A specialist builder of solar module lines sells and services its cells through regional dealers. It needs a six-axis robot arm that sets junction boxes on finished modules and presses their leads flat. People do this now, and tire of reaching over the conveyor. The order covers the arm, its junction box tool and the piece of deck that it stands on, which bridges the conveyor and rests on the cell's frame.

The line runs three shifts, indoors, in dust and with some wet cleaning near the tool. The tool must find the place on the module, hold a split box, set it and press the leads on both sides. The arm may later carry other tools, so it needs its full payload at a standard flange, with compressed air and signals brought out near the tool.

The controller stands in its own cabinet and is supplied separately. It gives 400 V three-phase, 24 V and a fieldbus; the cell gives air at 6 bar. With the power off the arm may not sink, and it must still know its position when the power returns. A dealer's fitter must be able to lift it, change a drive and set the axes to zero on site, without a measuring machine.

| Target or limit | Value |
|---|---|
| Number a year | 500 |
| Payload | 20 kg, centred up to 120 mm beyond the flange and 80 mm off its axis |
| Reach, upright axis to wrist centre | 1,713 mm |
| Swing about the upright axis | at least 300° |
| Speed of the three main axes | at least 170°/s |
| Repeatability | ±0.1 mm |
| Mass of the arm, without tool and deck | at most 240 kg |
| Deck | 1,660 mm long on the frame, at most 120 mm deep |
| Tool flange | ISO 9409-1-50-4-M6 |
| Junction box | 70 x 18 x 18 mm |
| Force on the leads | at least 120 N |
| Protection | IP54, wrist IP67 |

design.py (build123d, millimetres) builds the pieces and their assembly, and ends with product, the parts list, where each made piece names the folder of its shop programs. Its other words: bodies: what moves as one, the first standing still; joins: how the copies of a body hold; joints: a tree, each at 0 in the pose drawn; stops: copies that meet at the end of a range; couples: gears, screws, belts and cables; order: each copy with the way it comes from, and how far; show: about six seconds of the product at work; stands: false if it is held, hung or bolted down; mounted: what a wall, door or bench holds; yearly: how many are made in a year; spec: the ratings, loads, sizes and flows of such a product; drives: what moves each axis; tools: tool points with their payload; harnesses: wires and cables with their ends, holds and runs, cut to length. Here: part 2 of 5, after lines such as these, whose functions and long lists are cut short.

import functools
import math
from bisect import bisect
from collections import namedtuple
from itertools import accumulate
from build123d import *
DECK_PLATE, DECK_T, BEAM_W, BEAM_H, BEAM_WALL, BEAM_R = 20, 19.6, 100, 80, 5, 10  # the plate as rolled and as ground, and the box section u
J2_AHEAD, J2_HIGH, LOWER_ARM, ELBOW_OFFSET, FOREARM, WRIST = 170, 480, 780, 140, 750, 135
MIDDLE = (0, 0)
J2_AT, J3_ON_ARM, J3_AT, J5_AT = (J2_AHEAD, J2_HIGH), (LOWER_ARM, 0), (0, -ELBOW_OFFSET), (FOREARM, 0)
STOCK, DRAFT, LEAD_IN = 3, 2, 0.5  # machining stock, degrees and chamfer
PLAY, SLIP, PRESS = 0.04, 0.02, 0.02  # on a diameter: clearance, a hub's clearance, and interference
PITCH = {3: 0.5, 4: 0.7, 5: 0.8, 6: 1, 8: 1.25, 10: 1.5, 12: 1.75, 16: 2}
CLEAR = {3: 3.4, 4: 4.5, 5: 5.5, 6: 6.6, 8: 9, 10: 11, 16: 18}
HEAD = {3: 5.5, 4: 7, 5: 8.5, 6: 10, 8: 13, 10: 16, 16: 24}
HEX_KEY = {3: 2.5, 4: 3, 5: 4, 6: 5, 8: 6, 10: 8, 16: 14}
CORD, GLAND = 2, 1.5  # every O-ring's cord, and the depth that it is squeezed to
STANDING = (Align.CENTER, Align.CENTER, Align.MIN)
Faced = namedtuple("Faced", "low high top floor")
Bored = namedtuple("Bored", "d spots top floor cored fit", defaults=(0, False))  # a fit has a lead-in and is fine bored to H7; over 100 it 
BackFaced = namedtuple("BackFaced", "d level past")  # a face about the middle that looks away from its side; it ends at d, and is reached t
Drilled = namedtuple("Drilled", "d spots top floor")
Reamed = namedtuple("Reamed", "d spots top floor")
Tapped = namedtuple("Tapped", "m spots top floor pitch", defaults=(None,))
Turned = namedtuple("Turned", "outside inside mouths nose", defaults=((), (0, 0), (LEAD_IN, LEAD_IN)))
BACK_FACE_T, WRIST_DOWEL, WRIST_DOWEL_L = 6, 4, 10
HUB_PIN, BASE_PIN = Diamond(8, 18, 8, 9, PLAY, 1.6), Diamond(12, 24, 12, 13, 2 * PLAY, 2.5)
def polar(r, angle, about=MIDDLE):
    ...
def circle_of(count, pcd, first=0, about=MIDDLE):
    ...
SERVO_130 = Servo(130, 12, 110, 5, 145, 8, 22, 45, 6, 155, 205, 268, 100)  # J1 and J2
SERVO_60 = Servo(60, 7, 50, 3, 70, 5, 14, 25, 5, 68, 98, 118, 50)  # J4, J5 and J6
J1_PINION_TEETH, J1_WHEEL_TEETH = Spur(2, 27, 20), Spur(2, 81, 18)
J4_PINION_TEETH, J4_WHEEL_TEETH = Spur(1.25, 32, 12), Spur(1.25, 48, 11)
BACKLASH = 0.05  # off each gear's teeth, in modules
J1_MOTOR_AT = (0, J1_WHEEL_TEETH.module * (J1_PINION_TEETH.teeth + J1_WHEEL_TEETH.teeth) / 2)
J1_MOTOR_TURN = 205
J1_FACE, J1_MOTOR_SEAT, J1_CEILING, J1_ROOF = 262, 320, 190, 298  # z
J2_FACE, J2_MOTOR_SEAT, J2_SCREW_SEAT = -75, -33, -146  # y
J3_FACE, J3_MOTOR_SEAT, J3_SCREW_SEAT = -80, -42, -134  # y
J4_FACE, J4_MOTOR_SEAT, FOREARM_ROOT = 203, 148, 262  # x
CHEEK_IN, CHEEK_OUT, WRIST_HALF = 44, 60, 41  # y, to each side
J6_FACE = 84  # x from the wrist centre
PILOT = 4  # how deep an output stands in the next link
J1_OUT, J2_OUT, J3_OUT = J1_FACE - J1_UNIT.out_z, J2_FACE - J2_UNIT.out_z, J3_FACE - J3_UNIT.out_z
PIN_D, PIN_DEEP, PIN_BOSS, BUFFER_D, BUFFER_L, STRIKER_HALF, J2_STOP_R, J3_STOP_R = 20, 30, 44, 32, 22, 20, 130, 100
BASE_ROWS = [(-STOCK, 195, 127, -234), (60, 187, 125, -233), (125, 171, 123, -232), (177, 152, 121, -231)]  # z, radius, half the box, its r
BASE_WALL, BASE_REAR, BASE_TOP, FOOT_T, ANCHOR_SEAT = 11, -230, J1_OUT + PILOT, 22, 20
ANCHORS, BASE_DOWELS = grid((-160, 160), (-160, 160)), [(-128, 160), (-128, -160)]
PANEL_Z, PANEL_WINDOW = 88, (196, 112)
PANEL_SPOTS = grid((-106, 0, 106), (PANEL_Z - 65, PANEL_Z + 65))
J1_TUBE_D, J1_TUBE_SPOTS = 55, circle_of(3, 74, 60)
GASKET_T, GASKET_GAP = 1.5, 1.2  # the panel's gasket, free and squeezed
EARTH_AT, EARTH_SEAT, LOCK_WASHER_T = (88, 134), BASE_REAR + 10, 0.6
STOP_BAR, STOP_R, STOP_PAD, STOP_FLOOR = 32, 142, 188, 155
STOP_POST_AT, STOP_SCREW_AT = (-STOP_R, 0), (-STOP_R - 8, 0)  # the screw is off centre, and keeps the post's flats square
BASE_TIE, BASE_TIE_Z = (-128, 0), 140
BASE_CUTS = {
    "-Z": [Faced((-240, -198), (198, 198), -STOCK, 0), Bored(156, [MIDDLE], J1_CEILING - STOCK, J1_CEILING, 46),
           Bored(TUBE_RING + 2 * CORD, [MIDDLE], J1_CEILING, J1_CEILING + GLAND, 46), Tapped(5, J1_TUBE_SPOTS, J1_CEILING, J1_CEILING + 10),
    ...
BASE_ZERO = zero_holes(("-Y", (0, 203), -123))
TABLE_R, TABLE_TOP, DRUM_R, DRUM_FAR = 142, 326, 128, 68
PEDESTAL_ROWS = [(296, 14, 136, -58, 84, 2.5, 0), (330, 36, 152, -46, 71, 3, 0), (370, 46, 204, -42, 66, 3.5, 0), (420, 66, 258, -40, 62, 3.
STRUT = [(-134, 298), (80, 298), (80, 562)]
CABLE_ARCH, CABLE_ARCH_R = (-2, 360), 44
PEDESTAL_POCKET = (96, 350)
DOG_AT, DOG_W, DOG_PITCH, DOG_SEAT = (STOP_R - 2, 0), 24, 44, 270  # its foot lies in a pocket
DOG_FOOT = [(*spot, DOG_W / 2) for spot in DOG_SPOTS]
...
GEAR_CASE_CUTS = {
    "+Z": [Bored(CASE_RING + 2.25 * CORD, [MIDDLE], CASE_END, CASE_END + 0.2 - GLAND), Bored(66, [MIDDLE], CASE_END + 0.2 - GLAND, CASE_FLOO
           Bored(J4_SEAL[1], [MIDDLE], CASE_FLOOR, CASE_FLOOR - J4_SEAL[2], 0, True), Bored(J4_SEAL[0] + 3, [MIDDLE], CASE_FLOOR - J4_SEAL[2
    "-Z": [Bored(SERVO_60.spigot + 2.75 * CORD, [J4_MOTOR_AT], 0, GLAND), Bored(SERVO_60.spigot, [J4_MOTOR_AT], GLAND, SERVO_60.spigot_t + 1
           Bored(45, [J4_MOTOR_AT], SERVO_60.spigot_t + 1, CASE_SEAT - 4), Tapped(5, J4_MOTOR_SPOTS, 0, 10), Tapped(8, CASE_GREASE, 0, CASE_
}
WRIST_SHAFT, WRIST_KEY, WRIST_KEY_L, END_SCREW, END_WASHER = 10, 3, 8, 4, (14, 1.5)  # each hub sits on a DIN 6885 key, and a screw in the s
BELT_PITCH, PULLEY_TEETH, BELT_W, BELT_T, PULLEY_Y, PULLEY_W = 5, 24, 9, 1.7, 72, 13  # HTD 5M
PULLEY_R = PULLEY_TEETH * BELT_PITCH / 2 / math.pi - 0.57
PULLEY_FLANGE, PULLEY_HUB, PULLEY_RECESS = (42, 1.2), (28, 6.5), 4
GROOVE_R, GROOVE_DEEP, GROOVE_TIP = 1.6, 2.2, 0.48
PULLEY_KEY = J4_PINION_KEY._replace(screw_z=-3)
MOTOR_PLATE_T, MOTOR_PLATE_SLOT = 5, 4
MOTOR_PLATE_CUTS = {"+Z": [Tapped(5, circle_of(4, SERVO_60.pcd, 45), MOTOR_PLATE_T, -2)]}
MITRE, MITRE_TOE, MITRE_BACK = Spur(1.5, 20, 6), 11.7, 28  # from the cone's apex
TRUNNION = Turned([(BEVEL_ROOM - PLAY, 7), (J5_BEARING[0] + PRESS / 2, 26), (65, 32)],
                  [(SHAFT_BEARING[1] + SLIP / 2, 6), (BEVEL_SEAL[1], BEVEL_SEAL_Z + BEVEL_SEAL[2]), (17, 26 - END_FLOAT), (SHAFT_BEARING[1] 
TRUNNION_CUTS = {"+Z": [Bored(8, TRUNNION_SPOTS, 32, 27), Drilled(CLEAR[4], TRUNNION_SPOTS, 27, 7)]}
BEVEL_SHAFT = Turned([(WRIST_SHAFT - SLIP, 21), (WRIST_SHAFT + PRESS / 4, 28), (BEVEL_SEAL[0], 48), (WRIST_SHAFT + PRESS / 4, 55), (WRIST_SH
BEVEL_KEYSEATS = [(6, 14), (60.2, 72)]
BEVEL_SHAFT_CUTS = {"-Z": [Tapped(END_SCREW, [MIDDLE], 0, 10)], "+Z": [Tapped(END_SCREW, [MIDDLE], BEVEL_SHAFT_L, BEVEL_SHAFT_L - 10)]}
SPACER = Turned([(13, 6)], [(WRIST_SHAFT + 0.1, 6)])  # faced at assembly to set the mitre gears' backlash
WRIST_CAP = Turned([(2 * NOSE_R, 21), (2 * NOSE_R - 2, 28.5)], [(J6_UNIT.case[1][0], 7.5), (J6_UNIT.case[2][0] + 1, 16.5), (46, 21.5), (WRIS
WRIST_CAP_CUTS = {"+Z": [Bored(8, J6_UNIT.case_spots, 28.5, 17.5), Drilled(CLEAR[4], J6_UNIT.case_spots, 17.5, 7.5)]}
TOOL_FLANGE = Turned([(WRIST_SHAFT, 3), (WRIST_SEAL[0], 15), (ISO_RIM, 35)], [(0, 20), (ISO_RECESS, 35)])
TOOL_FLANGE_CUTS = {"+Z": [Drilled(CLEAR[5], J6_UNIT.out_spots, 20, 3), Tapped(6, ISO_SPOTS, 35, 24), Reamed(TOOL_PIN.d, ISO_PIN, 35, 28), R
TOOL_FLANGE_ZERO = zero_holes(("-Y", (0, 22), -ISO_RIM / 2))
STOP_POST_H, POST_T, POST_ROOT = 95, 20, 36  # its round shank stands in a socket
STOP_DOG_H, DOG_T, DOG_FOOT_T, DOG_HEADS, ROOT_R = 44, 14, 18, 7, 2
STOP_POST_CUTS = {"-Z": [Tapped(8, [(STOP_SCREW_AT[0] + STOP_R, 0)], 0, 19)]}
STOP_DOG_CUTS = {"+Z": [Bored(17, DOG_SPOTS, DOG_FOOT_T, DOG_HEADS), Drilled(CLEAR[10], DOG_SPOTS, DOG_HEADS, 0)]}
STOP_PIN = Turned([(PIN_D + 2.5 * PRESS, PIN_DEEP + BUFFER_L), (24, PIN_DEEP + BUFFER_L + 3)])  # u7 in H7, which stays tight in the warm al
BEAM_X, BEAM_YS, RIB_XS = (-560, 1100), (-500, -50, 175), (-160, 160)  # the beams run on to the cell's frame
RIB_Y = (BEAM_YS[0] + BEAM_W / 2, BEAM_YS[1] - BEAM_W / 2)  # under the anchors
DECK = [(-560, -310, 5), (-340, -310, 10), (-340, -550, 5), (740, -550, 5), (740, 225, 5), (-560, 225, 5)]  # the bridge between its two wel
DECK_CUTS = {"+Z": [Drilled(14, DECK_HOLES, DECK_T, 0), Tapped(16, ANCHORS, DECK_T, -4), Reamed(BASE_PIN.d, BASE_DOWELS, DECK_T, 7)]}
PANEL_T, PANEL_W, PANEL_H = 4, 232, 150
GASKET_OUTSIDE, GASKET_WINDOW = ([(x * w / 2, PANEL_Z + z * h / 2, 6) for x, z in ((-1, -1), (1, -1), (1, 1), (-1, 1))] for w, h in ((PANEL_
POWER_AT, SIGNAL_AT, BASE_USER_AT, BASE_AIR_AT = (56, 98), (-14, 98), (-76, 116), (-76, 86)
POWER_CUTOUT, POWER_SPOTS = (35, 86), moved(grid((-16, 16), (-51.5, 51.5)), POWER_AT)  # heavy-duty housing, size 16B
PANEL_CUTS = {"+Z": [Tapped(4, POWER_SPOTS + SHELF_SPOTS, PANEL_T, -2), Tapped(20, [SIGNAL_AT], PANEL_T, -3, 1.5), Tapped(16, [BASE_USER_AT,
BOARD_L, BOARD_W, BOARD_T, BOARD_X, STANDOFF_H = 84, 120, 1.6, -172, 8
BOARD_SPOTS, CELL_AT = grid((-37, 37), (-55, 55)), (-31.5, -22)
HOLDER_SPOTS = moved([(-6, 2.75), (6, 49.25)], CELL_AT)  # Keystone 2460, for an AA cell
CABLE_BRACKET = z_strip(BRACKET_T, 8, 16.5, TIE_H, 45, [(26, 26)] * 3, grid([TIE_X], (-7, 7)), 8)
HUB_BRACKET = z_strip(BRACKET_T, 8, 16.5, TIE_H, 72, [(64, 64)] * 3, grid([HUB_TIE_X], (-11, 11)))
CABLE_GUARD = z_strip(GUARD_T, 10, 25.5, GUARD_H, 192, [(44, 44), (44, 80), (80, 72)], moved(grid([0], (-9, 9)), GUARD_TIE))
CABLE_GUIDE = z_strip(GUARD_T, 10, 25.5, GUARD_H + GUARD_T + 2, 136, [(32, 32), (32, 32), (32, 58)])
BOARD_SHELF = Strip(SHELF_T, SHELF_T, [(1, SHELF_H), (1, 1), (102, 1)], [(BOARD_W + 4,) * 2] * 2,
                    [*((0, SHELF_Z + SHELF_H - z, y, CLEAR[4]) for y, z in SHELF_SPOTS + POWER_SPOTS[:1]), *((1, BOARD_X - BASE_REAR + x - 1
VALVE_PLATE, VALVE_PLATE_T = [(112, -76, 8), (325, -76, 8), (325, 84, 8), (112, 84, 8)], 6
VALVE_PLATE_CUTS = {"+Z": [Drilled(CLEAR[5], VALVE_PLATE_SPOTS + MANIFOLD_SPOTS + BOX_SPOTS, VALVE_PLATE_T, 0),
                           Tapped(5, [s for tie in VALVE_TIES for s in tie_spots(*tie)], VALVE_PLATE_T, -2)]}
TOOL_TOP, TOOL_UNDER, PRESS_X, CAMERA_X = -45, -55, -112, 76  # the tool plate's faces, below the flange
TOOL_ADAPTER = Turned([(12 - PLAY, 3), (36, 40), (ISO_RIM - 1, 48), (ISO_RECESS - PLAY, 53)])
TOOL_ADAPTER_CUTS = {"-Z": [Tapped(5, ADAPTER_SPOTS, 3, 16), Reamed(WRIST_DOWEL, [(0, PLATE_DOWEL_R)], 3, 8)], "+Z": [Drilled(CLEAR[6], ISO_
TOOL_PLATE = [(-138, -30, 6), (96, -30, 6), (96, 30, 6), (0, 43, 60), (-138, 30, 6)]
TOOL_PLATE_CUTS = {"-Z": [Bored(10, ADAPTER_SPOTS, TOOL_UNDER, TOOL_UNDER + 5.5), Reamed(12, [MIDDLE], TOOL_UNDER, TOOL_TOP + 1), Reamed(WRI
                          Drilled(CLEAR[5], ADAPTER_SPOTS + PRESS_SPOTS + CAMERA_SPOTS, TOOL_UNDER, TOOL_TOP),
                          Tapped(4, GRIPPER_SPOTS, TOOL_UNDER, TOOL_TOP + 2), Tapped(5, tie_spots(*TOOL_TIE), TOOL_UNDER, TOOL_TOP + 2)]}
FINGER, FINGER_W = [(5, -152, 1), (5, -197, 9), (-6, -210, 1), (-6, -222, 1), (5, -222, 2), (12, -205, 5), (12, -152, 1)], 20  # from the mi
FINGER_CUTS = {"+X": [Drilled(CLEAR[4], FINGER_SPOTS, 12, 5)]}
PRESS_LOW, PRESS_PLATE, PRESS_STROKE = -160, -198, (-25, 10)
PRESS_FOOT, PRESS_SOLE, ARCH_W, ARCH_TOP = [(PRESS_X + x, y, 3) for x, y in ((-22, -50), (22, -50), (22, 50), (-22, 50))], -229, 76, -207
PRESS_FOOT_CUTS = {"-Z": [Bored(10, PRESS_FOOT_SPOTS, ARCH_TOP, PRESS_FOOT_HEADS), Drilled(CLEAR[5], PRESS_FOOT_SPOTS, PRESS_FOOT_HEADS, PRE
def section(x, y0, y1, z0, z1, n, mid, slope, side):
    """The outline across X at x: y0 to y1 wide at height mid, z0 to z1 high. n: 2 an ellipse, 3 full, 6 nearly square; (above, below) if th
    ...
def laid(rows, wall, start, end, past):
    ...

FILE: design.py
def body(rows, wall=0.0, start=None, end=None, side=0, past=1.0, draft=1.5, at=Plane.XY):
    """A smooth solid along X through rows (x, y0, y1, z0, z1, n, mid); n and mid may be left off; mid = z0 (a flat bottom) is for solid bodies with square or dome ends only.
    start, end: (depth, "dome", "y", "z" or "flat") closes that end inside the first or last x, round or with an edge radius, and the next row lies further in than depth; None cuts it square and leaves it open.
    With wall: the room inside, which runs past an open end. side: 1 or -1 gives only what lies above or below mid; a room then reaches 1 past it, so that a half shell is the one less the other. at: where X, Y and Z lie."""
    rows = [(*r[:6], r[6] - side * bool(wall)) for r in laid(rows, wall, start, end, past)]
    near = [(rows[max(k - 1, 0)], rows[min(k + 1, len(rows) - 1)]) for k in range(len(rows))]
    steep = [min(math.hypot(1, max(abs(b[1] - a[1]), abs(b[2] - a[2])) / (b[0] - a[0])), 4) for a, b in near]
    return Solid.make_loft([at * section(*r, math.tan(math.radians(draft)) * s, side) for r, s in zip(rows, steep)])


# ---------------------------------------------------------------- features
def way(side):
    return Vector(*[float(side[0] + "1") * (side[1] == axis) for axis in "XYZ"])


def point(side, spot, level):
    across = list(spot)
    across.insert("XYZ".index(side[1]), level)
    return Vector(*across)


def seat(side, spot, level):
    """The place on a side, with its z pointing out of that side."""
    return Plane(point(side, spot, level), x_dir=(0, 1, 0) if side[1] == "X" else (1, 0, 0), z_dir=way(side)).location


def rod(d, side, spot, start, end, end_d=None):
    """A cylinder or cone between two levels."""
    a, b = point(side, spot, start), point(side, spot, end)
    plane = Plane(a, z_dir=b - a)
    return Solid.make_cylinder(d / 2, (b - a).length, plane) if end_d is None else Solid.make_cone(d / 2, end_d / 2, (b - a).length, plane)


def boss(d, side, spot, root, top):
    """A drafted boss, d across at its top."""
    return rod(d + 2 * abs(top - root) * math.tan(math.radians(DRAFT)), side, spot, root, top, d)


def boss_heel(spot, face):
    """What closes a stop pin's boss beyond the parting."""
    return rod(PIN_BOSS + 2 * (STOCK - face) * math.tan(math.radians(DRAFT)), "+Y", spot, 0, 14, PIN_BOSS / 2)


def block(xs, ys, zs):
    return Solid.make_box(*(abs(b - a) for a, b in (xs, ys, zs)), Plane((min(xs), min(ys), min(zs))))


def outline(corners):
    """A face in XY from corners (x, y) or (x, y, radius)."""
    face = Face(Wire.make_polygon([c[:2] for c in corners]))
    for x, y, r in [c for c in corners if len(c) == 3]:
        face = face.fillet_2d(r, [face.vertices().sort_by_distance((x, y, 0))[0]])
    return face


def spun(corners):
    """Corners (r, z) or (r, z, radius) revolved about Z."""
    return Solid.revolve(Plane.XZ * outline(corners), 360, Axis.Z)


def hull(circles, grow=0):
    """The wire drawn taut round circles (x, y, r), which are listed anticlockwise."""
    pairs = list(zip(circles, circles[1:] + circles[:1]))
    normals = [math.degrees(math.atan2(b[1] - a[1], b[0] - a[0]) - math.acos((a[2] - b[2]) / math.dist(a[:2], b[:2]))) for a, b in pairs]
    edges = []
    for (a, b), before, after in zip(pairs, normals[-1:] + normals, normals):
        sweep = (after - before) % 360
        edges.append(Edge.make_three_point_arc(*(polar(a[2] + grow, before + sweep * k / 2, a) for k in range(3))))
        edges.append(Edge.make_line(polar(a[2] + grow, after, a), polar(b[2] + grow, after, b)))
    return Wire(edges)


def corner_circles(xs, ys, r):
    return [(xs[0] + r, ys[0] + r, r), (xs[1] - r, ys[0] + r, r), (xs[1] - r, ys[1] - r, r), (xs[0] + r, ys[1] - r, r)]


def slab(circles, levels, plane=Plane.XY):
    """A ruled loft of a hull through levels (height, how much it has grown there)."""
    return Solid.make_loft([plane.offset(z) * hull(circles, grow) for z, grow in levels], ruled=True)


def pitch_of(cut):
    return cut.pitch or PITCH[cut.m]


def drill_of(cut):
    """Diameter and full depth of the hole that is drilled for a tap or a reamer."""
    depth = abs(cut.top - cut.floor)
    return (cut.m - pitch_of(cut), depth + 2 * pitch_of(cut)) if isinstance(cut, Tapped) else (cut.d - 0.15, depth + 1)


def cutter(cut):
    """What one hole takes away, with its mouth at z = 0."""
    r, depth = cut[0] / 2, abs(cut.top - cut.floor)
    mouth = [(r + LEAD_IN, 0), (r, -LEAD_IN)] if isinstance(cut, Bored) and cut.fit else [(r, 0)]
    end = [(0, -depth)]
    if isinstance(cut, (Tapped, Reamed)):
        d, deep = drill_of(cut)
        depth = deep if isinstance(cut, Reamed) else depth
        end = [*dict.fromkeys([(d / 2, -depth), (d / 2, -deep)]), (0, -deep - d / 2 * math.tan(math.radians(20)))]
    return spun([(0, 0), *mouth, (r, -depth), *end])


def machine(cuts):
    """Cuts the listed features from the part that is being built."""
    for side, features in cuts.items():
        for cut in features:
            if isinstance(cut, Faced):
                add(block(*zip(point(side, cut.low, cut.floor), point(side, cut.high, cut.top))), mode=Mode.SUBTRACT)
            elif isinstance(cut, BackFaced):
                disc, rim = (rod(d, side, MIDDLE, cut.level, cut.level - float(side[0] + "1") * BACK_FACE_T) for d in (cut.d, cut.past + 2 * STOCK))
                add(disc if cut.d > cut.past else rim.cut(disc), mode=Mode.SUBTRACT)
            else:
                with Locations(*[seat(side, spot, cut.top) for spot in cut.spots]):
                    add(cutter(cut), mode=Mode.SUBTRACT)


# ---------------------------------------------------------------- castings: the skin, the room in it, and the machined piece
def base_plan(z, r, half, rear, blend=70):
    """The drum and the connector box, blended into each other."""
    hub = (-math.sqrt((r + blend) ** 2 - (half + blend) ** 2), half + blend)
    angle = math.degrees(math.atan2(hub[1], hub[0]))
    side = [polar(r, angle), polar(blend, (angle + 450) / 2, hub), (hub[0], half), (rear, half)]
    far, near = ([Vector(x, s * y, z) for x, y in side] for s in (1, -1))
    return Wire([Edge.make_three_point_arc(near[0], (r, 0, z), far[0]), Edge.make_three_point_arc(*far[:3]), Edge.make_line(*far[2:]),
                 Edge.make_line(far[3], near[3]), Edge.make_line(near[3], near[2]), Edge.make_three_point_arc(*near[2::-1])])


@functools.cache
def base_skin():
    with BuildPart() as p:
        add(Solid.make_loft([base_plan(*row) for row in BASE_ROWS]))
        fillet(p.edges().group_by(Axis.Z)[-1].sort_by(Axis.X)[1:], 9)
        add(spun([(0, 170), (140, 170), (137, 181, 6), (123, 194, 20), (120, BASE_TOP + STOCK), (0, BASE_TOP + STOCK)]))  # neck
        for x, y in ANCHORS:  # feet
            root = (-118, 0.8 * y, 50) if x < 0 else (0.7 * x, 0.7 * y, 50)
            add(slab([(x, y, 25), root], [(-STOCK, 1), (FOOT_T + 2, 0)]))
        add(slab([(*STOP_POST_AT, 23), (-110, 0, 23)], [(170, 1), (STOP_PAD + 2, 0)]))  # pad of the J1 stop
    return p.part


@functools.cache
def base_room():
    rows = [(z, r - BASE_WALL - 1, half - BASE_WALL, BASE_REAR + 16) for z, r, half, _ in BASE_ROWS]
    earth_lug = slab(corner_circles(*((c - 10, c + 24) for c in EARTH_AT), 10), [(-241, 0), (EARTH_SEAT + 15, 0)], Plane.YZ)
    with BuildPart() as p:
        add(Solid.make_loft([base_plan(*row) for row in rows]))
        split(bisect_by=Plane.XY.offset(BASE_ROWS[-1][0] - BASE_WALL), keep=Keep.BOTTOM)
        add(rod(250, "+Z", MIDDLE, 160, J1_CEILING - STOCK, 196))
        add(rod(46, "+Z", MIDDLE, 160, BASE_TOP + STOCK))
        add(slab(corner_circles((-PANEL_WINDOW[0] / 2, PANEL_WINDOW[0] / 2), (PANEL_Z - PANEL_WINDOW[1] / 2, PANEL_Z + PANEL_WINDOW[1] / 2), 12), [(-240, 0), (-200, 0)], Plane.YZ))
        add([boss(56, "-Z", STOP_POST_AT, 180, BASE_TIE_Z - STOCK), earth_lug], mode=Mode.SUBTRACT)
    return p.part


def make_base():
    with BuildPart() as p:
        add(base_skin())
        add(base_room(), mode=Mode.SUBTRACT)
        machine(BASE_CUTS)
        machine(BASE_ZERO)
    return p.part


@functools.cache
def shoulder_skin():
    with BuildPart() as drum:
        with Locations(seat("+Y", J2_AT, 0)):
            add(spun([(0, J2_FACE - STOCK), (DRUM_R - 10, J2_FACE - STOCK), (DRUM_R - 2, -55, 40), (DRUM_R, 0), (DRUM_R - 6, 110), (0, 110)]))
        split(bisect_by=Plane((J2_AHEAD, DRUM_FAR, 0), z_dir=(-0.22, 1, 0)), keep=Keep.BOTTOM)
        fillet(drum.faces().sort_by(Axis.Y)[-1].edges(), 12)
    with BuildPart() as p:
        add(spun([(0, J1_FACE - 8), (TABLE_R, J1_FACE - 8), (TABLE_R, 306, 14), (98, TABLE_TOP + 2), (0, TABLE_TOP + 2)]))  # turntable
        add(slab([(0, 0, 92), (*J1_MOTOR_AT, 88)], [(J1_FACE - 7, 0), (TABLE_TOP + 1, 0)]))  # J1 motor pad
        add(slab(corner_circles((-200, 200), (J1_FACE - 6, TABLE_TOP), 10), [(-200, -4), (0, 0), (200, -4)], Plane.XZ), mode=Mode.INTERSECT)  # draft
        add(body(PEDESTAL_ROWS, at=Plane((0, 0, 0), x_dir=(0, 0, 1), z_dir=(0, 1, 0))).mirror(Plane.XZ))
        add(drum.part)
        add(slab([(140, 348, 10), (192, 342, 9), (192, 362, 9)], [(-30, 0), (0, 2), (74, 0)], Plane.XZ))  # lug of the front J2 stop
        add([part for spot in J2_STOPS for part in (boss(PIN_BOSS, "-Y", spot, 0, J2_FACE - STOCK), boss_heel(spot, J2_FACE))])
        add(slab(corner_circles((110, 158), (J1_FACE - 6.5, 302), 5), [(-46, -1.5), (0, 0), (46, -1.5)], Plane.XZ))  # lug of the J1 dog
        add(slab([(x + 4, z, 4) for x, z in STRUT], [(-9, -3), (-6, 0), (0, 0.3), (6, 0), (9, -3)], Plane.XZ))  # rear strut
    return p.part


@functools.cache
def shoulder_rooms():
    """The J1 gear chamber with the cable arch above it, the J2 chamber with the motor's well, and the pedestal's pocket."""
    with BuildPart() as gears:
        add(spun([(0, J1_FACE - 8), (84, J1_FACE - 8), (83, J1_ROOF - STOCK, 4), (25, J1_ROOF - STOCK), (25, 340), (0, 340)]))
        add(rod(2 * CABLE_ARCH_R, "+Y", CABLE_ARCH, -16, 16) & block((-60, 60), (-20, 20), (TABLE_TOP - 2, 420)))
    well = spun([(0, J2_FACE - STOCK), (88, J2_FACE - STOCK), (87, J2_FACE + 23, 4), (30, J2_FACE + 23), (30, J2_MOTOR_SEAT + STOCK),
                 (102, J2_MOTOR_SEAT + STOCK, 10), (106, DRUM_FAR + 28), (0, DRUM_FAR + 28)])
    return gears.part, seat("+Y", J2_AT, 0) * well, rod(47, "+Y", PEDESTAL_POCKET, -42, 90, 42)


def j1_motor_recess():
    half = SERVO_130.frame / 2 + 2
    return Pos(*J1_MOTOR_AT, J1_MOTOR_SEAT) * Rot(0, 0, J1_MOTOR_TURN) * hull(corner_circles((-half, half), (-half, half), 26))


def dog_pocket():
    return Pos(*DOG_AT, DOG_SEAT) * hull(DOG_FOOT, PLAY)


def make_shoulder():
    with BuildPart() as p:
        add(shoulder_skin())
        add(shoulder_rooms(), mode=Mode.SUBTRACT)
        extrude(Face(j1_motor_recess()), 10, dir=(0, 0, 1), mode=Mode.SUBTRACT)
        machine(SHOULDER_CUTS)
        machine(SHOULDER_ZERO)
        extrude(Face(dog_pocket()), 20, dir=(0, 0, -1), mode=Mode.SUBTRACT)
    return p.part


def arm_loft(wall=0):
    return body(ARM_CORE_ROWS if wall else ARM_ROWS, wall, start=(ARM_HUBS[0], "y"), end=(ARM_HUBS[1], "y"))


def scoop(line, half):
    """What is open at one end of the lower arm, with draft to both sides of the parting."""
    wires = []
    for z in (-half, 0, half):
        lean, inward = abs(z) * math.tan(math.radians(DRAFT)), math.copysign(1, line[3][0] - line[0][0])
        a, b, c, d = [Vector(x + k * inward * lean, y + 3 - lean, z) for (x, y), k in zip(line, (1, 0, -0.5, -1))]
        e, f = Vector(d.X, -262 + lean, z), Vector(a.X, -262 + lean, z)
        wires.append(Wire([Edge.make_line(a, b), Edge.make_three_point_arc(b, c, d), Edge.make_line(d, e), Edge.make_line(e, f), Edge.make_line(f, a)]))
    return Solid.make_loft(wires, ruled=True)


def arm_scoops():
    return [scoop(LOWER_SCOOP, ARM_HUBS[0] + 10), scoop(UPPER_SCOOP, ARM_HUBS[1] + 10)]


def arm_hub_plates():
    return [rod(2 * ARM_HUBS[0] - 14, "+Y", MIDDLE, J2_OUT + PILOT + STOCK, J2_FLOOR, 2 * ARM_HUBS[0] - 8),
            rod(2 * ARM_HUBS[1] - 16, "+Y", J3_ON_ARM, J3_OUT + PILOT + STOCK, J3_FLOOR, 2 * ARM_HUBS[1] - 9)]


def striker(xs, tip):
    """A lug on the lower arm's inner face, whose flanks flare into the wall."""
    rows = [(tip, STRIKER_HALF, 0), (tip - 26, STRIKER_HALF, 0), (ARM_LINING + 6, STRIKER_HALF + 14, 6)]
    return Solid.make_loft([Wire.make_polygon([(x + s * (flare - 0.03 * abs(z)), y, s * z) for x, s in zip(xs, (-1, 1)) for z in (-half, 0, half)]) for y, half, flare in rows], ruled=True)


@functools.cache
def arm_skin():
    with BuildPart() as p:
        add(arm_loft())
        add(arm_hub_plates())
        for x, y in ARM_PADS:
            add(slab([(x, -20, 14), (x, 20, 14)], [(-y - 10, 3), (-y + 1, 0)], Plane.XZ) & rod(500, "+X", (y + 250, 0), x - 20, x + 20))
        add([striker(xs, tip) for xs, tip, _ in STRIKERS])
    return p.part


@functools.cache
def arm_room():
    with BuildPart() as p:
        add(arm_loft(ARM_WALL))
        add(arm_hub_plates(), mode=Mode.SUBTRACT)
        add([slab(corner_circles(xs, (-75, 75), 14), [(105, 3), (1.5 - ARM_LINING, 0)], Plane.XZ) for *_, xs in STRIKERS], mode=Mode.SUBTRACT)
        add(arm_scoops())
    return p.part


def make_lower_arm():
    with BuildPart() as p:
        add(arm_skin())
        add(arm_room(), mode=Mode.SUBTRACT)
        machine(ARM_CUTS)
        machine(ARM_ZERO)
    return p.part


def elbow_loft(wall=0):
    return body(ELBOW_ROWS, wall, start=(ELBOW_DOME, "dome"), at=Plane.XZ)


def elbow_rim():
    """The wall round the far window, on which the cover lies."""
    return slab(ELBOW_WINDOW, [(0, 16), (-ELBOW_FAR - STOCK, 14)], Plane.XZ)


@functools.cache
def elbow_skin():
    with BuildPart() as p:
        add(elbow_loft())
        add(boss(2 * ELBOW_DRUM_R, "-Y", J3_AT, 0, J3_FACE - STOCK))
        add(elbow_rim())
        add(slab([(70, -165, 8), (91, -172, 6), (92, -125, 6)], [(-8, 0), (0, 2), (70, 0)], Plane.XZ))  # lug of the front J3 stop
        add([part for spot in J3_STOPS for part in (boss(PIN_BOSS, "-Y", spot, 0, J3_FACE - STOCK), boss_heel(spot, J3_FACE))])
        add(slab([(AIR_AT[0], AIR_AT[1] + 3, 22), (USER_AT[0], USER_AT[1] + 12, 22)], [(30, 4), (STOCK - J3_FACE, 0)], Plane.XZ))  # pad of the user's connections
        for d, spot in ((58, ELBOW_ENTRY), (36, GUARD_AT), (34, SUPPORT_AT)):
            add(rod(d + 14, "-Y", spot, -56, J3_FACE - STOCK, d))
        add(slab(corner_circles((124, 181), (70, ELBOW_TOP + 2), 4), [(-28, 0), (0, 1), (28, 0)], Plane.XZ))  # pad for the valve plate
    return p.part


@functools.cache
def elbow_room():
    with BuildPart() as p:
        add(elbow_loft(ELBOW_WALL))
        split(bisect_by=Plane.YZ.offset(J4_FACE - 20), keep=Keep.BOTTOM)
        add(rod(2 * ELBOW_DRUM_R - 4, "-Y", J3_AT, J3_MOTOR_SEAT + STOCK, -90), mode=Mode.SUBTRACT)  # wall between motor and reducer
        add(block(ELBOW_WEB[0], (ELBOW_COLLAR, 90), ELBOW_WEB[1]), mode=Mode.SUBTRACT)
        add(slab(ELBOW_WINDOW, [(-ELBOW_COLLAR, 13), (-90, 13)], Plane.XZ), mode=Mode.SUBTRACT)
        add(slab(ELBOW_WINDOW, [(-2, 0), (-ELBOW_FAR - STOCK, 0)], Plane.XZ))
        add(rod(139, "+Y", J3_AT, J3_MOTOR_SEAT + STOCK, 10))
        add(rod(50, "-Y", J3_AT, 0, J3_FACE))
        add(rod(120, "-Y", J3_AT, J3_FACE + 20, J3_FACE - STOCK))
        add([rod(106, "+X", MIDDLE, GEAR_CASE_SEAT - STOCK, J4_FACE), boss(28, "+Y", ELBOW_TIE, -80, ELBOW_TIE_Y + STOCK),
             *[boss(PIN_BOSS + 4, "+Y", spot, -80, J3_FACE + PIN_DEEP + 6) for spot in J3_STOPS]], mode=Mode.SUBTRACT)
        add(rod(68, "+X", MIDDLE, 170, J4_FACE + STOCK))
    return p.part


def make_elbow():
    with BuildPart() as p:
        add(elbow_skin())
        add(elbow_room(), mode=Mode.SUBTRACT)
        machine(ELBOW_CUTS)
        machine(ELBOW_ZERO)
    return p.part


def elbow_cover_dome(wall):
    with BuildPart() as p:
        add(Solid.make_loft([hull(ELBOW_WINDOW, 3 - 1.15 * wall), Pos(0, 0, wall - ELBOW_COVER_H) * hull(ELBOW_COVER_CROWN, -wall)], ruled=True))
        fillet(p.edges().group_by(Axis.Z)[0], 12 - wall)
    return p.part


def elbow_cover_skin():
    with BuildPart() as p:
        add(slab(ELBOW_WINDOW, [(0, 14), (-ELBOW_COVER_T, 13.8)]))
        add(elbow_cover_dome(0))
        machine({"+Z": [Drilled(CLEAR[4], ELBOW_COVER_SPOTS, 0, -ELBOW_COVER_T)]})
    return p.part


def make_elbow_cover():
    with BuildPart() as p:
        add(elbow_cover_skin())
        add(elbow_cover_dome(COVER_WALL), mode=Mode.SUBTRACT)
    return p.part


def fork_gap():
    return slab(corner_circles((FORK_ROOT, 850), (-CHEEK_IN, CHEEK_IN), 8), [(-80, 0), (80, 0)])

@functools.cache
def forearm_skin():
    with BuildPart() as p:
        add(body(FOREARM_ROWS, at=Plane.XZ))
        add(block((200, 900), (-CHEEK_OUT - STOCK, CHEEK_OUT + STOCK), (-100, 100)), mode=Mode.INTERSECT)
        add(rod(FOREARM_FLANGE_D, "+X", MIDDLE, FOREARM_ROOT - STOCK, FOREARM_ROOT + FOREARM_FLANGE_T + STOCK))
    return p.part


def motor_window(levels):
    return slab(corner_circles(MOTOR_WINDOW[:2], (-MOTOR_WINDOW[2], MOTOR_WINDOW[2]), 5), levels, Plane.XZ)


@functools.cache
def forearm_room():
    with BuildPart() as p:
        add(body(FOREARM_ROWS, FOREARM_WALL, at=Plane.XZ))
        add(block((FOREARM_ROOT + 14, FORK_ROOT - 8), (11 - CHEEK_OUT, CHEEK_OUT - 11), (-100, 100)), mode=Mode.INTERSECT)
        add(rod(84, "+X", MIDDLE, FOREARM_ROOT - STOCK, 300))
        add(motor_window([(-CHEEK_OUT - STOCK, 0), (CHEEK_OUT + STOCK, 0)]))
        x, z = FOREARM_BRIDGE  # a bar with a tongue, to which the wrist's cables are tied
        add([rod(9, "+Y", (x, z), -CHEEK_OUT, CHEEK_OUT), rod(8, "+X", (0, z), x, FOREARM_TIE_X + 10)], mode=Mode.SUBTRACT)
    return p.part


def make_forearm():
    with BuildPart() as p:
        add(forearm_skin())
        add([forearm_room(), fork_gap()], mode=Mode.SUBTRACT)
        machine(FOREARM_CUTS)
        machine(FOREARM_ZERO)
    return p.part


def cover_notch(spot, r, levels):
    """A screw's recess or boss, which runs out toward the cover's edge."""
    x, z = spot
    return slab([(x, z, r), (x + (x - SIDE_COVER_SPOTS[2][0]) / 12, z * 1.45, r + 1)], levels)


def side_cover_skin():
    with BuildPart() as p:
        add(slab(SIDE_COVER, [(0, 0), (SIDE_COVER_H, -1.5)]))
        fillet(p.edges().group_by(Axis.Z)[-1], 11)
        add([cover_notch(spot, 4.2, [(SIDE_COVER_T, 0), (SIDE_COVER_H + 1, 0.8)]) for spot in SIDE_COVER_SPOTS], mode=Mode.SUBTRACT)
        machine({"-Z": [Drilled(SIDE_COVER_HOLE, SIDE_COVER_SPOTS, 0, SIDE_COVER_T)]})
    return p.part


def side_cover_room():
    with BuildPart() as p:
        add(slab(SIDE_COVER, [(0, -COVER_WALL), (SIDE_COVER_H - COVER_WALL, -1.4 - COVER_WALL)]))
        fillet(p.edges().group_by(Axis.Z)[-1], 11 - COVER_WALL)
        add([cover_notch(spot, 6.4, [(0, 0), (SIDE_COVER_H, 1)]) for spot in SIDE_COVER_SPOTS], mode=Mode.SUBTRACT)
    return p.part


def make_side_cover():
    with BuildPart() as p:
        add(side_cover_skin())
        add(side_cover_room(), mode=Mode.SUBTRACT)
    return p.part


@functools.cache
def wrist_skin():
    half = WRIST_HALF + STOCK
    with BuildPart() as p:
        add(Plane.XZ * spun([(0, -half), (BARREL_R - 1.2, -half), (BARREL_R, 0), (BARREL_R - 1.2, half), (0, half)]))
        add(Plane.YZ * spun([(0, 0), (NOSE_R - 3, 0), (NOSE_R - 2, 50), (NOSE_R, 58), (NOSE_R, J6_FACE + 1.5), (0, J6_FACE + 4)]))
    return p.part


def wrist_room():
    return rod(34, "-Y", MIDDLE, -WRIST_HALF - STOCK, J5_SCREW_SEAT - STOCK).fuse(rod(26, "+X", MIDDLE, 0, 70), rod(50, "+X", MIDDLE, 62, J6_FACE + 5))


def make_wrist_body():
    with BuildPart() as p:
        add(wrist_skin())
        add(wrist_room(), mode=Mode.SUBTRACT)
        machine(WRIST_CUTS)
        machine(WRIST_ZERO)
        machine(WRIST_GREASE)
    return p.part


# ---------------------------------------------------------------- turned pieces
def stepped(steps, inward):
    """Corners (r, z) of a stepped outside or bore, with a lead-in on each edge that stands out."""
    sign, corners, start = -1 if inward else 1, [], 0
    for k, (d, end) in enumerate(steps):
        r = d / 2
        proud = [d > 0 and (not 0 <= j < len(steps) or sign * (d - steps[j][0]) > 2 * LEAD_IN) for j in (k - 1, k + 1)]
        corners += [(r - sign * LEAD_IN, start), (r, start + LEAD_IN)] if proud[0] else [(r, start)]
        corners += [(r, end - LEAD_IN), (r - sign * LEAD_IN, end)] if proud[1] else [(r, end)]
        start = end
    return corners


def profiles(shape):
    """Corners of the outside and of the bore; a rounded mouth is (r, z, radius)."""
    length = shape.outside[-1][1]
    outside, inside = stepped(shape.outside, False), stepped(shape.inside or [(0, length)], True)
    r, (radial, axial) = shape.outside[-1][0] / 2, shape.nose
    outside[-2:] = [(r, length - axial), (r - radial, length)]
    if shape.mouths[0]:
        inside[:2] = [(shape.inside[0][0] / 2, 0, shape.mouths[0])]
    if shape.mouths[1]:
        inside[-2:] = [(shape.inside[-1][0] / 2, length, shape.mouths[1])]
    return outside, inside


def turn(shape):
    outside, inside = profiles(shape)
    revolve(Plane.XZ * outline(outside + inside[::-1]), Axis.Z)


def turned_piece(shape, cuts=None):
    with BuildPart() as p:
        turn(shape)
        machine(cuts or {})
    return p.part


def flank(module, teeth, backlash):
    """Points (radius, half the tooth's angle in degrees) of a 20 degree involute, from root to tip."""
    pitch, involute = module * teeth / 2, lambda a: math.tan(a) - a
    base = pitch * math.cos(math.radians(20))
    half = (math.pi / 2 - backlash) / teeth + involute(math.radians(20))
    return [(r, math.degrees(half - involute(math.acos(min(base / r, 1))))) for r in (pitch + module * k for k in (-1.25, -0.7, -0.2, 0.4, 1))]


def hob(teeth):
    side = [polar(r, a - 180 / teeth.teeth) for r, a in flank(teeth.module, teeth.teeth, BACKLASH)]
    other, out = [(x, -y) for x, y in side], (tip_d(teeth) / 2 + 1, 0)
    gap = Wire([Edge.make_spline([Vector(*p) for p in side]), Edge.make_line(side[-1], out), Edge.make_line(out, other[-1]),
                Edge.make_spline([Vector(*p) for p in other[::-1]]), Edge.make_line(other[0], side[0])])
    with PolarLocations(0, teeth.teeth, 180 / teeth.teeth):
        add(Solid.extrude(Face(gap), (0, 0, teeth.width)), mode=Mode.SUBTRACT)


def set_screw_hole(shape, key):
    return {"+X": [Tapped(key.screw, [(0, key.screw_z)], shape.outside[-1][0] / 2, shape.inside[0][0] / 2 - 1.5)]}


def broach(shape, key):
    add(block((0, key.to), (-key.w / 2, key.w / 2), (0, shape.outside[-1][1])), mode=Mode.SUBTRACT)


def keyed_gear(shape, teeth, key):
    with BuildPart() as p:
        turn(shape)
        hob(teeth)
        broach(shape, key)
        machine(set_screw_hole(shape, key))
    return p.part


def make_j1_pinion():
    return keyed_gear(J1_PINION, J1_PINION_TEETH, J1_PINION_KEY)


def make_j4_pinion():
    return keyed_gear(J4_PINION, J4_PINION_TEETH, J4_PINION_KEY)


def make_j4_wheel():
    return keyed_gear(J4_WHEEL, J4_WHEEL_TEETH, J4_WHEEL_KEY)


def make_j1_centre_gear():
    with BuildPart() as p:
        turn(J1_WHEEL)
        hob(J1_WHEEL_TEETH)
        machine(J1_WHEEL_CUTS)
    return p.part


def make_j1_cable_tube():
    return turned_piece(J1_TUBE, J1_TUBE_CUTS)


def make_j1_cable_bush():
    return turned_piece(J1_BUSH)


def make_stop_pin():
    return turned_piece(STOP_PIN)


def make_j4_cable_tube():
    return turned_piece(J4_TUBE)


def make_j4_flange():
    return turned_piece(J4_FLANGE, J4_FLANGE_CUTS)


def make_trunnion():
    return turned_piece(TRUNNION, TRUNNION_CUTS)


def make_spacer():
    return turned_piece(SPACER)


def make_wrist_cap():
    return turned_piece(WRIST_CAP, WRIST_CAP_CUTS)


def make_tool_flange():
    return turned_piece(TOOL_FLANGE, TOOL_FLANGE_CUTS | TOOL_FLANGE_ZERO)


def make_tool_adapter():
    return turned_piece(TOOL_ADAPTER, TOOL_ADAPTER_CUTS)


def make_key(start=0, end=WRIST_KEY_L):
    """A round-ended key on the +X side of a wrist shaft, or its seat."""
    r, top = WRIST_KEY / 2, key_top(WRIST_SHAFT, WRIST_KEY)
    return Solid.extrude(Plane.YZ.offset(top) * Face(hull([(0, start + r, r), (0, end - r, r)])), (-WRIST_KEY, 0, 0))


def wrist_keyway(start, end):
    add(block((0, key_top(WRIST_SHAFT, WRIST_KEY) + 0.2), (-WRIST_KEY / 2, WRIST_KEY / 2), (start, end)), mode=Mode.SUBTRACT)


def make_bevel_shaft():
    with BuildPart() as p:
        turn(BEVEL_SHAFT)
        add([make_key(*span) for span in BEVEL_KEYSEATS], mode=Mode.SUBTRACT)
        machine(BEVEL_SHAFT_CUTS)
    return p.part


# ---------------------------------------------------------------- milled and sheet pieces
def plate(corners, thickness, cuts, plane=Plane.XY):
    with BuildPart() as p:
        extrude(plane * outline(corners), thickness, dir=plane.z_dir)
        machine(cuts)
    return p.part


def cheeks_off(thickness, root):
    """Mills a blade that stands on z = root and faces both ways along Y."""
    for s in (-1, 1):
        scrap = outline([(s * thickness / 2, root, ROOT_R), (s * 50, root), (s * 50, root + 80), (s * thickness / 2, root + 80)])
        extrude(Plane.YZ * scrap, 30, both=True, mode=Mode.SUBTRACT)


def make_stop_post():
    with BuildPart() as p:
        Cylinder((STOP_BAR - PLAY) / 2, STOP_POST_H, align=STANDING)  # bright bar, h9
        cheeks_off(POST_T, POST_ROOT)
        machine(STOP_POST_CUTS)
    return p.part


def make_stop_dog():
    with BuildPart() as p:
        extrude(Face(hull(DOG_FOOT)), STOP_DOG_H, dir=(0, 0, 1))
        cheeks_off(DOG_T, DOG_FOOT_T)
        machine(STOP_DOG_CUTS)
    return p.part


def box_beam(start, end):
    with BuildPart() as p:
        with BuildSketch(Plane.YZ.offset(start)):
            RectangleRounded(BEAM_W, BEAM_H, BEAM_R)
            offset(amount=-BEAM_WALL, mode=Mode.SUBTRACT)
        extrude(amount=end - start)
    return p.part


def make_deck_beam():
    return box_beam(*BEAM_X)


def make_deck_rib():
    return box_beam(*RIB_Y)


def make_deck():
    return plate(DECK, DECK_T, DECK_CUTS)


def make_valve_plate():
    return plate(VALVE_PLATE, VALVE_PLATE_T, VALVE_PLATE_CUTS)


def make_j4_gear_case():
    with BuildPart() as p:
        extrude(Face(hull(CASE_BACK)), CASE_FLOOR, dir=(0, 0, 1))
        extrude(Face(hull(CASE_BODY)), CASE_SEAT, dir=(0, 0, 1))
        Cylinder((GEAR_CASE_D - SLIP) / 2, CASE_END, align=STANDING)
        machine(GEAR_CASE_CUTS)
    return p.part


TOOL_PLATE_PLANE, FINGER_PLANE, PRESS_FOOT_PLANE = Plane.XY.offset(TOOL_UNDER), Plane.XZ.offset(-FINGER_W / 2), Plane.XY.offset(PRESS_SOLE)


def make_tool_plate():
    return plate(TOOL_PLATE, TOOL_TOP - TOOL_UNDER, TOOL_PLATE_CUTS, TOOL_PLATE_PLANE)


def make_finger():
    return plate(FINGER, FINGER_W, FINGER_CUTS, FINGER_PLANE)


def make_press_foot():
    with BuildPart() as p:
        add(plate(PRESS_FOOT, PRESS_PLATE - PRESS_SOLE, PRESS_FOOT_CUTS, PRESS_FOOT_PLANE))
        add(block((PRESS_X - 30, PRESS_X + 30), (-ARCH_W / 2, ARCH_W / 2), (PRESS_SOLE, ARCH_TOP)), mode=Mode.SUBTRACT)
    return p.part


def motor_plate_blank():
    with BuildSketch() as s:
        RectangleRounded(64, 93, 12)
        Circle(SERVO_60.spigot / 2 + 0.2, mode=Mode.SUBTRACT)
        with Locations(*MOTOR_PLATE_SPOTS):  # slots, to tension the belt
            SlotCenterToCenter(MOTOR_PLATE_SLOT, CLEAR[4], mode=Mode.SUBTRACT)
    return s.face()


def make_motor_plate():
    with BuildPart() as p:
        extrude(motor_plate_blank(), MOTOR_PLATE_T)
        machine(MOTOR_PLATE_CUTS)
    return p.part


def panel_blank():
    with BuildSketch() as s:
        with Locations((0, PANEL_Z)):
            RectangleRounded(PANEL_W, PANEL_H, 6)
        with Locations(POWER_AT):
            RectangleRounded(*POWER_CUTOUT, 2, mode=Mode.SUBTRACT)
        with Locations(*PANEL_SPOTS):
            Circle(CLEAR[5] / 2, mode=Mode.SUBTRACT)
    return s.face()


def make_connector_panel():
    with BuildPart() as p:
        extrude(panel_blank(), PANEL_T)
        machine(PANEL_CUTS)
    return p.part


def make_panel_gasket():
    with BuildPart() as p:
        with BuildSketch():
            add(outline(GASKET_OUTSIDE))
            add(outline(GASKET_WINDOW), mode=Mode.SUBTRACT)
            with Locations(*PANEL_SPOTS):
                Circle(CLEAR[5] / 2, mode=Mode.SUBTRACT)
        extrude(amount=GASKET_T)
    return p.part


def legs_of(strip):
    """For each leg of a strip: the plane of its middle, and its flat face between the bends."""
    last, bend = len(strip.line) - 2, strip.r + strip.t / 2
    for k, (a, b, (w0, w1)) in enumerate(zip(strip.line, strip.line[1:], strip.widths)):
        along = Vector(b[0] - a[0], 0, b[1] - a[1])
        x0, x1 = bend * (k > 0), along.length - bend * (k < last)
        r0, r1 = (4,) * (k == 0), (w1 / 5,) * (k == last and w1 < 100)
        face = outline([(x0, -w0 / 2, *r0), (x1, -w1 / 2, *r1), (x1, w1 / 2, *r1), (x0, w0 / 2, *r0)])
        holes = [Pos(x, y) * Wire.make_circle(d / 2) for leg, x, y, d in strip.holes if leg == k]
        holes += [hull([(x - (l - w) / 2, y, w / 2), (x + (l - w) / 2, y, w / 2)]) for leg, x, y, l, w in strip.slots if leg == k]
        yield Plane((a[0], 0, a[1]), x_dir=along, z_dir=along.cross(Vector(0, 1, 0))), Face(face.outer_wire(), holes), x0, x1


def folded(strip):
    legs = list(legs_of(strip))
    with BuildPart() as p:
        for plane, face, _, _ in legs:
            extrude(plane * face, strip.t / 2, both=True)
        for (plane, _, _, end), (after, *_), (_, width) in zip(legs, legs[1:], strip.widths):
            edge = Plane(plane.origin + plane.x_dir * end, x_dir=(0, 1, 0), z_dir=plane.x_dir)
            revolve(Face.make_rect(width, strip.t, edge), Axis(edge.origin + after.x_dir * (strip.r + strip.t / 2), plane.x_dir.cross(after.x_dir)), 90)
    return p.part


def make_cable_bracket():
    return folded(CABLE_BRACKET)


def make_hub_bracket():
    return folded(HUB_BRACKET)


def make_cable_guard():
    return folded(CABLE_GUARD)


def make_cable_guide():
    return folded(CABLE_GUIDE)


def make_board_shelf():
    return folded(BOARD_SHELF)


def make_encoder_board():
    with BuildPart() as p:
        with BuildSketch():
            Rectangle(BOARD_L, BOARD_W)
            with Locations(*BOARD_SPOTS):
                Circle(1.6, mode=Mode.SUBTRACT)
            with Locations(*HOLDER_SPOTS):
                Circle(1.3, mode=Mode.SUBTRACT)
        extrude(amount=BOARD_T)
    return p.part


# ---------------------------------------------------------------- bought servo motors
def drums(*steps, mode=Mode.ADD):
    """Cylinders (diameter, from, to) on the Z axis."""
    for d, z0, z1 in steps:
        add(rod(d, "+Z", MIDDLE, z0, z1), mode=mode)


def sockets(s):
    """The mouths of a servo's power and encoder sockets; z is the way out."""
    places = []
    for r, z in ((s.frame / 2 - 3, -(s.stator + s.brake) / 2), (s.cap / 2, -(s.brake + s.length) / 2)):
        if s is SERVO_60:
            places.append(Plane((-33, 5, z + 4), x_dir=(0, 0, 1), z_dir=(0, 1, 0)).location)
        else:
            places.append(Rot(0, 0, -20 * (s is SERVO_130)) * seat("+X", (0, z), r + (18 if s is SERVO_130 else 6)))
    return places


PLUG_THREADS = (28, 20)  # of the large motors' power and encoder sockets


def add_socket(s, which):
    with Locations(sockets(s)[which]):
        if s is SERVO_130:
            add([rod(PLUG_THREADS[which], "+Z", MIDDLE, -10, 0), rod(PLUG_THREADS[which] + 10, "+Z", MIDDLE, -24, -10)])
        else:
            add(block((-6, 6), (-6, 9), (-10, 0)) if s is SERVO_60 else block((-10, 10), (-7, 7), (-10, 0)))


@functools.cache
def make_stator(s):
    with BuildPart() as p:
        with BuildSketch():
            RectangleRounded(s.frame, s.frame, (s.frame / math.sqrt(2) - s.pcd / 2 - 1.15 * s.m) / (math.sqrt(2) - 1))
            with Locations(*circle_of(4, s.pcd, 45)):
                Circle(CLEAR[s.m] / 2, mode=Mode.SUBTRACT)
        extrude(amount=-s.plate)
        with BuildSketch():
            RegularPolygon(s.frame / 2 - 2, 8, major_radius=False, rotation=22.5)
        extrude(amount=-s.stator)
        drums((s.spigot - PLAY, 0, s.spigot_t))
        drums((s.shaft + PLAY, -s.stator, s.spigot_t), (0.5 * s.frame + 1, 9 - s.stator, -s.plate - 5), mode=Mode.SUBTRACT)
    return p.part


@functools.cache
def make_rotor(s):
    with BuildPart() as p:
        drums((s.shaft - 0.01, 5 - s.length, s.shaft_l))
        chamfer(p.edges().sort_by(Axis.Z)[-1], LEAD_IN)
        drums((0.5 * s.frame, 9.1 - s.stator, -s.plate - 5.1), (0.6 * s.frame, -s.stator - 9, -s.stator - 5), (0.6 * s.cap, -s.brake - 8, -s.brake - 7))  # magnets, brake disc, code disc
        add(block((0, key_top(s.shaft, s.key)), (0.01 - s.key / 2, s.key / 2 - 0.01), (s.spigot_t + 4, s.shaft_l - 1)))
    return p.part


@functools.cache
def make_brake(s):
    with BuildPart() as p:
        drums((s.frame - 6, -s.brake, -s.stator))
        add_socket(s, 0)
        drums((s.shaft + 2, -s.brake, -s.stator), (0.6 * s.frame + 2, -s.stator - 9.3, -s.stator - 4.7), mode=Mode.SUBTRACT)
    return p.part


@functools.cache
def make_encoder(s):
    with BuildPart() as p:
        drums((s.cap, -s.length, -s.brake))
        fillet(p.edges().sort_by(Axis.Z)[0], s.cap / 20)
        add_socket(s, 1)
        drums((s.cap - 8, 3 - s.length, -s.brake), mode=Mode.SUBTRACT)
    return p.part


# ---------------------------------------------------------------- bought reducers: their teeth aren't drawn
# race: the main bearing's band (diameter, from, to); shaft: the input's journal and its collar; cup: a flexspline (diameter, mouth); seal: an O-ring's (step, z)
Inside = namedtuple("Inside", "race carrier_from shaft collar cup seal sunk")
J1_INSIDE = Inside((184, 12, 34), 0, 72, (80, 20, 28), None, (0, -4), 11)
J2_INSIDE = Inside((172, -4, 40), -20, 38, (46, -8, 0), None, (0, -12), 0)
J3_INSIDE = Inside((120, -2, 30), -18, 32, (38, -8, 0), None, (0, -12), 0)
J4_INSIDE = Inside((116, 22, 32), 18, J4_SHAFT, (48, 24, 30), (82, -6), (0, -4), 6)
J5_INSIDE = Inside((64, 17, 24), 13, WRIST_SHAFT, (14, 19, 23), (62, -7), (1, 4), 0)
J6_INSIDE = Inside((55, 7, 13), 2, WRIST_SHAFT, (13, 5, 8), (50, -22), (0, -5), 0)


def o_ring_bore(unit, inside):
    return unit.case[inside.seal[0]][0] - 2 * GLAND


def out_depth(unit):
    return round(1.5 * unit.out_m + 4)


def reducer_case(unit, inside):
    (_, low, _), (_, _, high), (_, f0, f1) = unit.case[0], unit.case[-1], unit.case[unit.flange]
    (d, z0, z1), groove, seal_z = inside.race, o_ring_bore(unit, inside), inside.seal[1]
    with BuildPart() as p:
        add(Pos(0, 0, low) * turned_piece(Turned([(size - PLAY, end - low) for size, _, end in unit.case])))
        drums((unit.out_d, inside.cup[1] + 8 if inside.cup else low, high), (d + PLAY, z0 - 0.03, z1 + 0.03), mode=Mode.SUBTRACT)
        if inside.cup:
            drums((inside.cup[0] + 0.2, inside.cup[1] - 0.2, inside.carrier_from + 1.2), (inside.collar[0] + PLAY, low, high), mode=Mode.SUBTRACT)
        add(spun([(r, seal_z + s * 0.68 * CORD) for r, s in ((groove / 2, -1), (groove / 2 + 2, -1), (groove / 2 + 2, 1), (groove / 2, 1))]), mode=Mode.SUBTRACT)
        sunk = [Bored(HEAD[unit.case_m] + 1, unit.case_spots, f1, f1 - inside.sunk)] * bool(inside.sunk)
        machine({"+Z": [Drilled(CLEAR[unit.case_m], unit.case_spots, f1, f0), *sunk]})
    return p.part


def sun_gear(inside):
    """Diameter, from and to of the input gear's teeth in a two-stage cycloidal unit."""
    return 0.55 * inside.shaft, 10, 0.7 * inside.shaft


def reducer_output(unit, inside, dowel, planets=False):
    (d, z0, z1), (pin, deep) = inside.collar, (WRIST_DOWEL, 6) if inside.cup else (HUB_PIN.d, 10)
    with BuildPart() as p:
        drums((unit.out_d - PLAY, inside.carrier_from, unit.out_z))
        chamfer(p.edges().sort_by(Axis.Z)[-1], LEAD_IN)
        drums(inside.race)
        if inside.cup:
            drums((*inside.cup, inside.carrier_from + 1))
            drums((inside.cup[0] - 1.2, inside.cup[1], inside.carrier_from), mode=Mode.SUBTRACT)
        drums((inside.shaft + PLAY, inside.carrier_from, 10 if planets else unit.out_z), (d + PLAY, z0 - 0.05, z1 + 0.05), mode=Mode.SUBTRACT)
        if planets:
            sun, low, high = sun_gear(inside)
            drums((5 * sun + 3, low - 1, high + 1), mode=Mode.SUBTRACT)
            add([rod(2 * sun, "+Z", spot, low, high + 1) for spot in circle_of(3, 3 * sun + 0.4, 60)])
        machine({"+Z": [Drilled(unit.out_m, unit.out_spots, unit.out_z, unit.out_z - out_depth(unit)), Drilled(pin, dowel, unit.out_z, unit.out_z - deep)]})
    return p.part


def make_j1_input():
    face = J1_FACE - J1_GEAR_Z
    with BuildPart() as p:
        drums((J1_WHEEL.inside[0][0] - PLAY, face - 5, face), (100, face, -1), (J1_INSIDE.shaft, -1, 48), J1_INSIDE.collar)
        drums((J1_TUBE_D + 5, face - 5, 48), mode=Mode.SUBTRACT)
        machine({"-Z": [Drilled(5, J1_WHEEL_SPOTS, face, -1)]})
    return p.part

def input_gear(inside, servo, motor_z):
    mouth, end = motor_z + servo.spigot_t + 3, motor_z + servo.shaft_l + 1
    with BuildPart() as p:
        drums((inside.shaft, mouth, 9), inside.collar, (0.45 * inside.shaft, 9, 10), sun_gear(inside))
        drums((servo.shaft, mouth, end), mode=Mode.SUBTRACT)
        add(block((0, key_top(servo.shaft, servo.key) + 0.4), (-servo.key / 2, servo.key / 2), (mouth, end)), mode=Mode.SUBTRACT)
    return p.part


def end_tap(start):
    return {"-Z": [Drilled(END_SCREW, [MIDDLE], start, start + 10)]}


J5_INPUT_END, J6_INPUT_END = CHEEK_OUT - PULLEY_Y - PULLEY_W + PULLEY_RECESS + 0.5, 12 - J6_FACE
J5_KEY, J6_KEY = J5_INPUT_END + 0.3, J6_INPUT_END + 6


def wave_generator(inside, start, shoulder, end, key=None):
    """key: where a solid shaft's keyseat starts; the hollow shaft comes with its key."""
    (cup, mouth), hub_end = inside.cup, min(shoulder, start + 21)
    with BuildPart() as p:
        drums((inside.shaft - SLIP, start, hub_end), (inside.shaft, hub_end, end), (inside.collar[0], shoulder, mouth), (cup - 1.4, mouth, mouth + 7), inside.collar)
        if key:
            add(make_key(key, key + WRIST_KEY_L), mode=Mode.SUBTRACT)
            machine(end_tap(start))
        else:
            add(block((0, key_top(J4_SHAFT, J4_KEY)), (0.01 - J4_KEY / 2, J4_KEY / 2 - 0.01), (start + 1, shoulder - 1)))
            drums((J4_TUBE_D + 4, start, end), mode=Mode.SUBTRACT)
    return p.part


def pulley_rim():
    """An HTD 5M rim with one flange; the two pulleys of a belt have theirs on opposite sides."""
    with BuildSketch() as s:
        Circle(PULLEY_R)
        with PolarLocations(PULLEY_R - GROOVE_DEEP + GROOVE_R, PULLEY_TEETH):
            Circle(GROOVE_R, mode=Mode.SUBTRACT)
        fillet(s.vertices(), GROOVE_TIP)
    return [Solid.extrude(s.face(), (0, 0, PULLEY_W)), rod(PULLEY_FLANGE[0], "+Z", MIDDLE, 0, PULLEY_FLANGE[1])]


PULLEY_TAPS = {"+X": [Drilled(SET_SCREW, [(0, PULLEY_KEY.screw_z)], PULLEY_HUB[0] / 2, PULLEY_KEY.to)]}


def make_motor_pulley():
    with BuildPart() as p:
        add(pulley_rim())
        drums((PULLEY_HUB[0], -PULLEY_HUB[1], 0))
        drums((SERVO_60.shaft, -PULLEY_HUB[1], PULLEY_W), mode=Mode.SUBTRACT)
        add(block((0, PULLEY_KEY.to), (-PULLEY_KEY.w / 2, PULLEY_KEY.w / 2), (-PULLEY_HUB[1], PULLEY_W)), mode=Mode.SUBTRACT)
        machine(PULLEY_TAPS)
    return p.part


def make_wrist_pulley():
    with BuildPart() as p:
        add(pulley_rim())
        drums((WRIST_SHAFT, 0, PULLEY_W), (END_WASHER[0] + 1, 0, PULLEY_RECESS), mode=Mode.SUBTRACT)
        wrist_keyway(0, PULLEY_W)
    return p.part


def make_mitre_gear():
    """The apex is the origin and the hub lies on +Z."""
    cone = MITRE.module * MITRE.teeth / math.sqrt(2)
    toe, side = 1 - MITRE.width / cone, flank(MITRE.module, MITRE.teeth * math.sqrt(2), 2 * BACKLASH)
    back = Plane((0, 0, cone * math.sqrt(2)), x_dir=(1, 0, -1), z_dir=(1, 0, 1))
    side = [(side[0][0] - 0.6, side[0][1]), *side]
    heel = [back.from_local_coords(polar(r, s * a)) for s in (-1, 1) for r, a in side[::-s]]
    root = back.from_local_coords((side[1][0], 0))
    with BuildPart() as p:
        add(spun([(WRIST_SHAFT / 2, MITRE_TOE), (root.X * toe, MITRE_TOE), (root.X * 1.01, root.Z * 1.01), (12, root.Z + 2), (12, MITRE_BACK), (WRIST_SHAFT / 2, MITRE_BACK)]))
        with PolarLocations(0, MITRE.teeth):
            add(Solid.make_loft([Wire.make_polygon([c * f for c in heel]) for f in (toe + 0.01, 1)], ruled=True))
        wrist_keyway(0, MITRE_BACK)
    return p.part


# ---------------------------------------------------------------- standard parts
@functools.cache
def make_screw(m, length):
    with BuildPart() as p:
        add(spun([(0, -length), (0.42 * m, -length), (m / 2, 0.08 * m - length), (m / 2, 0), (HEAD[m] / 2, 0), (HEAD[m] / 2, 0.9 * m), (HEAD[m] / 2 - 0.1 * m, m), (0, m)]))
        with BuildSketch(Plane.XY.offset(m)):
            RegularPolygon(HEX_KEY[m] / 2, 6, major_radius=False)
        extrude(amount=-0.55 * m, mode=Mode.SUBTRACT)
    return p.part


@functools.cache
def make_round(d, low, high, bore=0):
    """A dowel, set screw, washer or bush."""
    with BuildPart() as p:
        drums((d, low, high))
        drums(*[(bore, low, high)] * bool(bore), mode=Mode.SUBTRACT)
    return p.part


@functools.cache
def make_diamond_pin(pin):
    """A p6 shank from z = 0, which can't turn in its H7 hole, and a head that is relieved along X."""
    r = (pin.d - pin.play) / 2
    waist = pin.land / 2 + r * math.tan(math.radians(30))
    with BuildPart() as p:
        turn(Turned([(pin.shank_d + PRESS, pin.shank), (2 * r, pin.length)]))
        for s in (-1, 1):
            relief = outline([(s * pin.land / 2, r), (s * waist, 0), (s * pin.land / 2, -r), (s * pin.d, -r), (s * pin.d, r)])
            extrude(Pos(0, 0, pin.shank) * relief, pin.length - pin.shank, dir=(0, 0, 1), mode=Mode.SUBTRACT)
    return p.part


@functools.cache
def make_ring(bearing, outer):
    bore, outside, width = bearing
    split_d = bore + 0.32 * (outside - bore)
    with BuildPart() as p:
        if outer:
            drums((outside, 0, width))
            chamfer(p.edges().filter_by(GeomType.CIRCLE), 0.3)
            drums((split_d + PLAY, 0, width), (split_d + 2 + PLAY, 0.3 * width - 0.02, 0.7 * width + 0.02), mode=Mode.SUBTRACT)
        else:
            drums((split_d, 0, width), (split_d + 2, 0.3 * width, 0.7 * width))
            drums((bore, 0, width), mode=Mode.SUBTRACT)
            chamfer(p.edges().filter_by(GeomType.CIRCLE).group_by(SortBy.RADIUS)[0], 0.3)
    return p.part
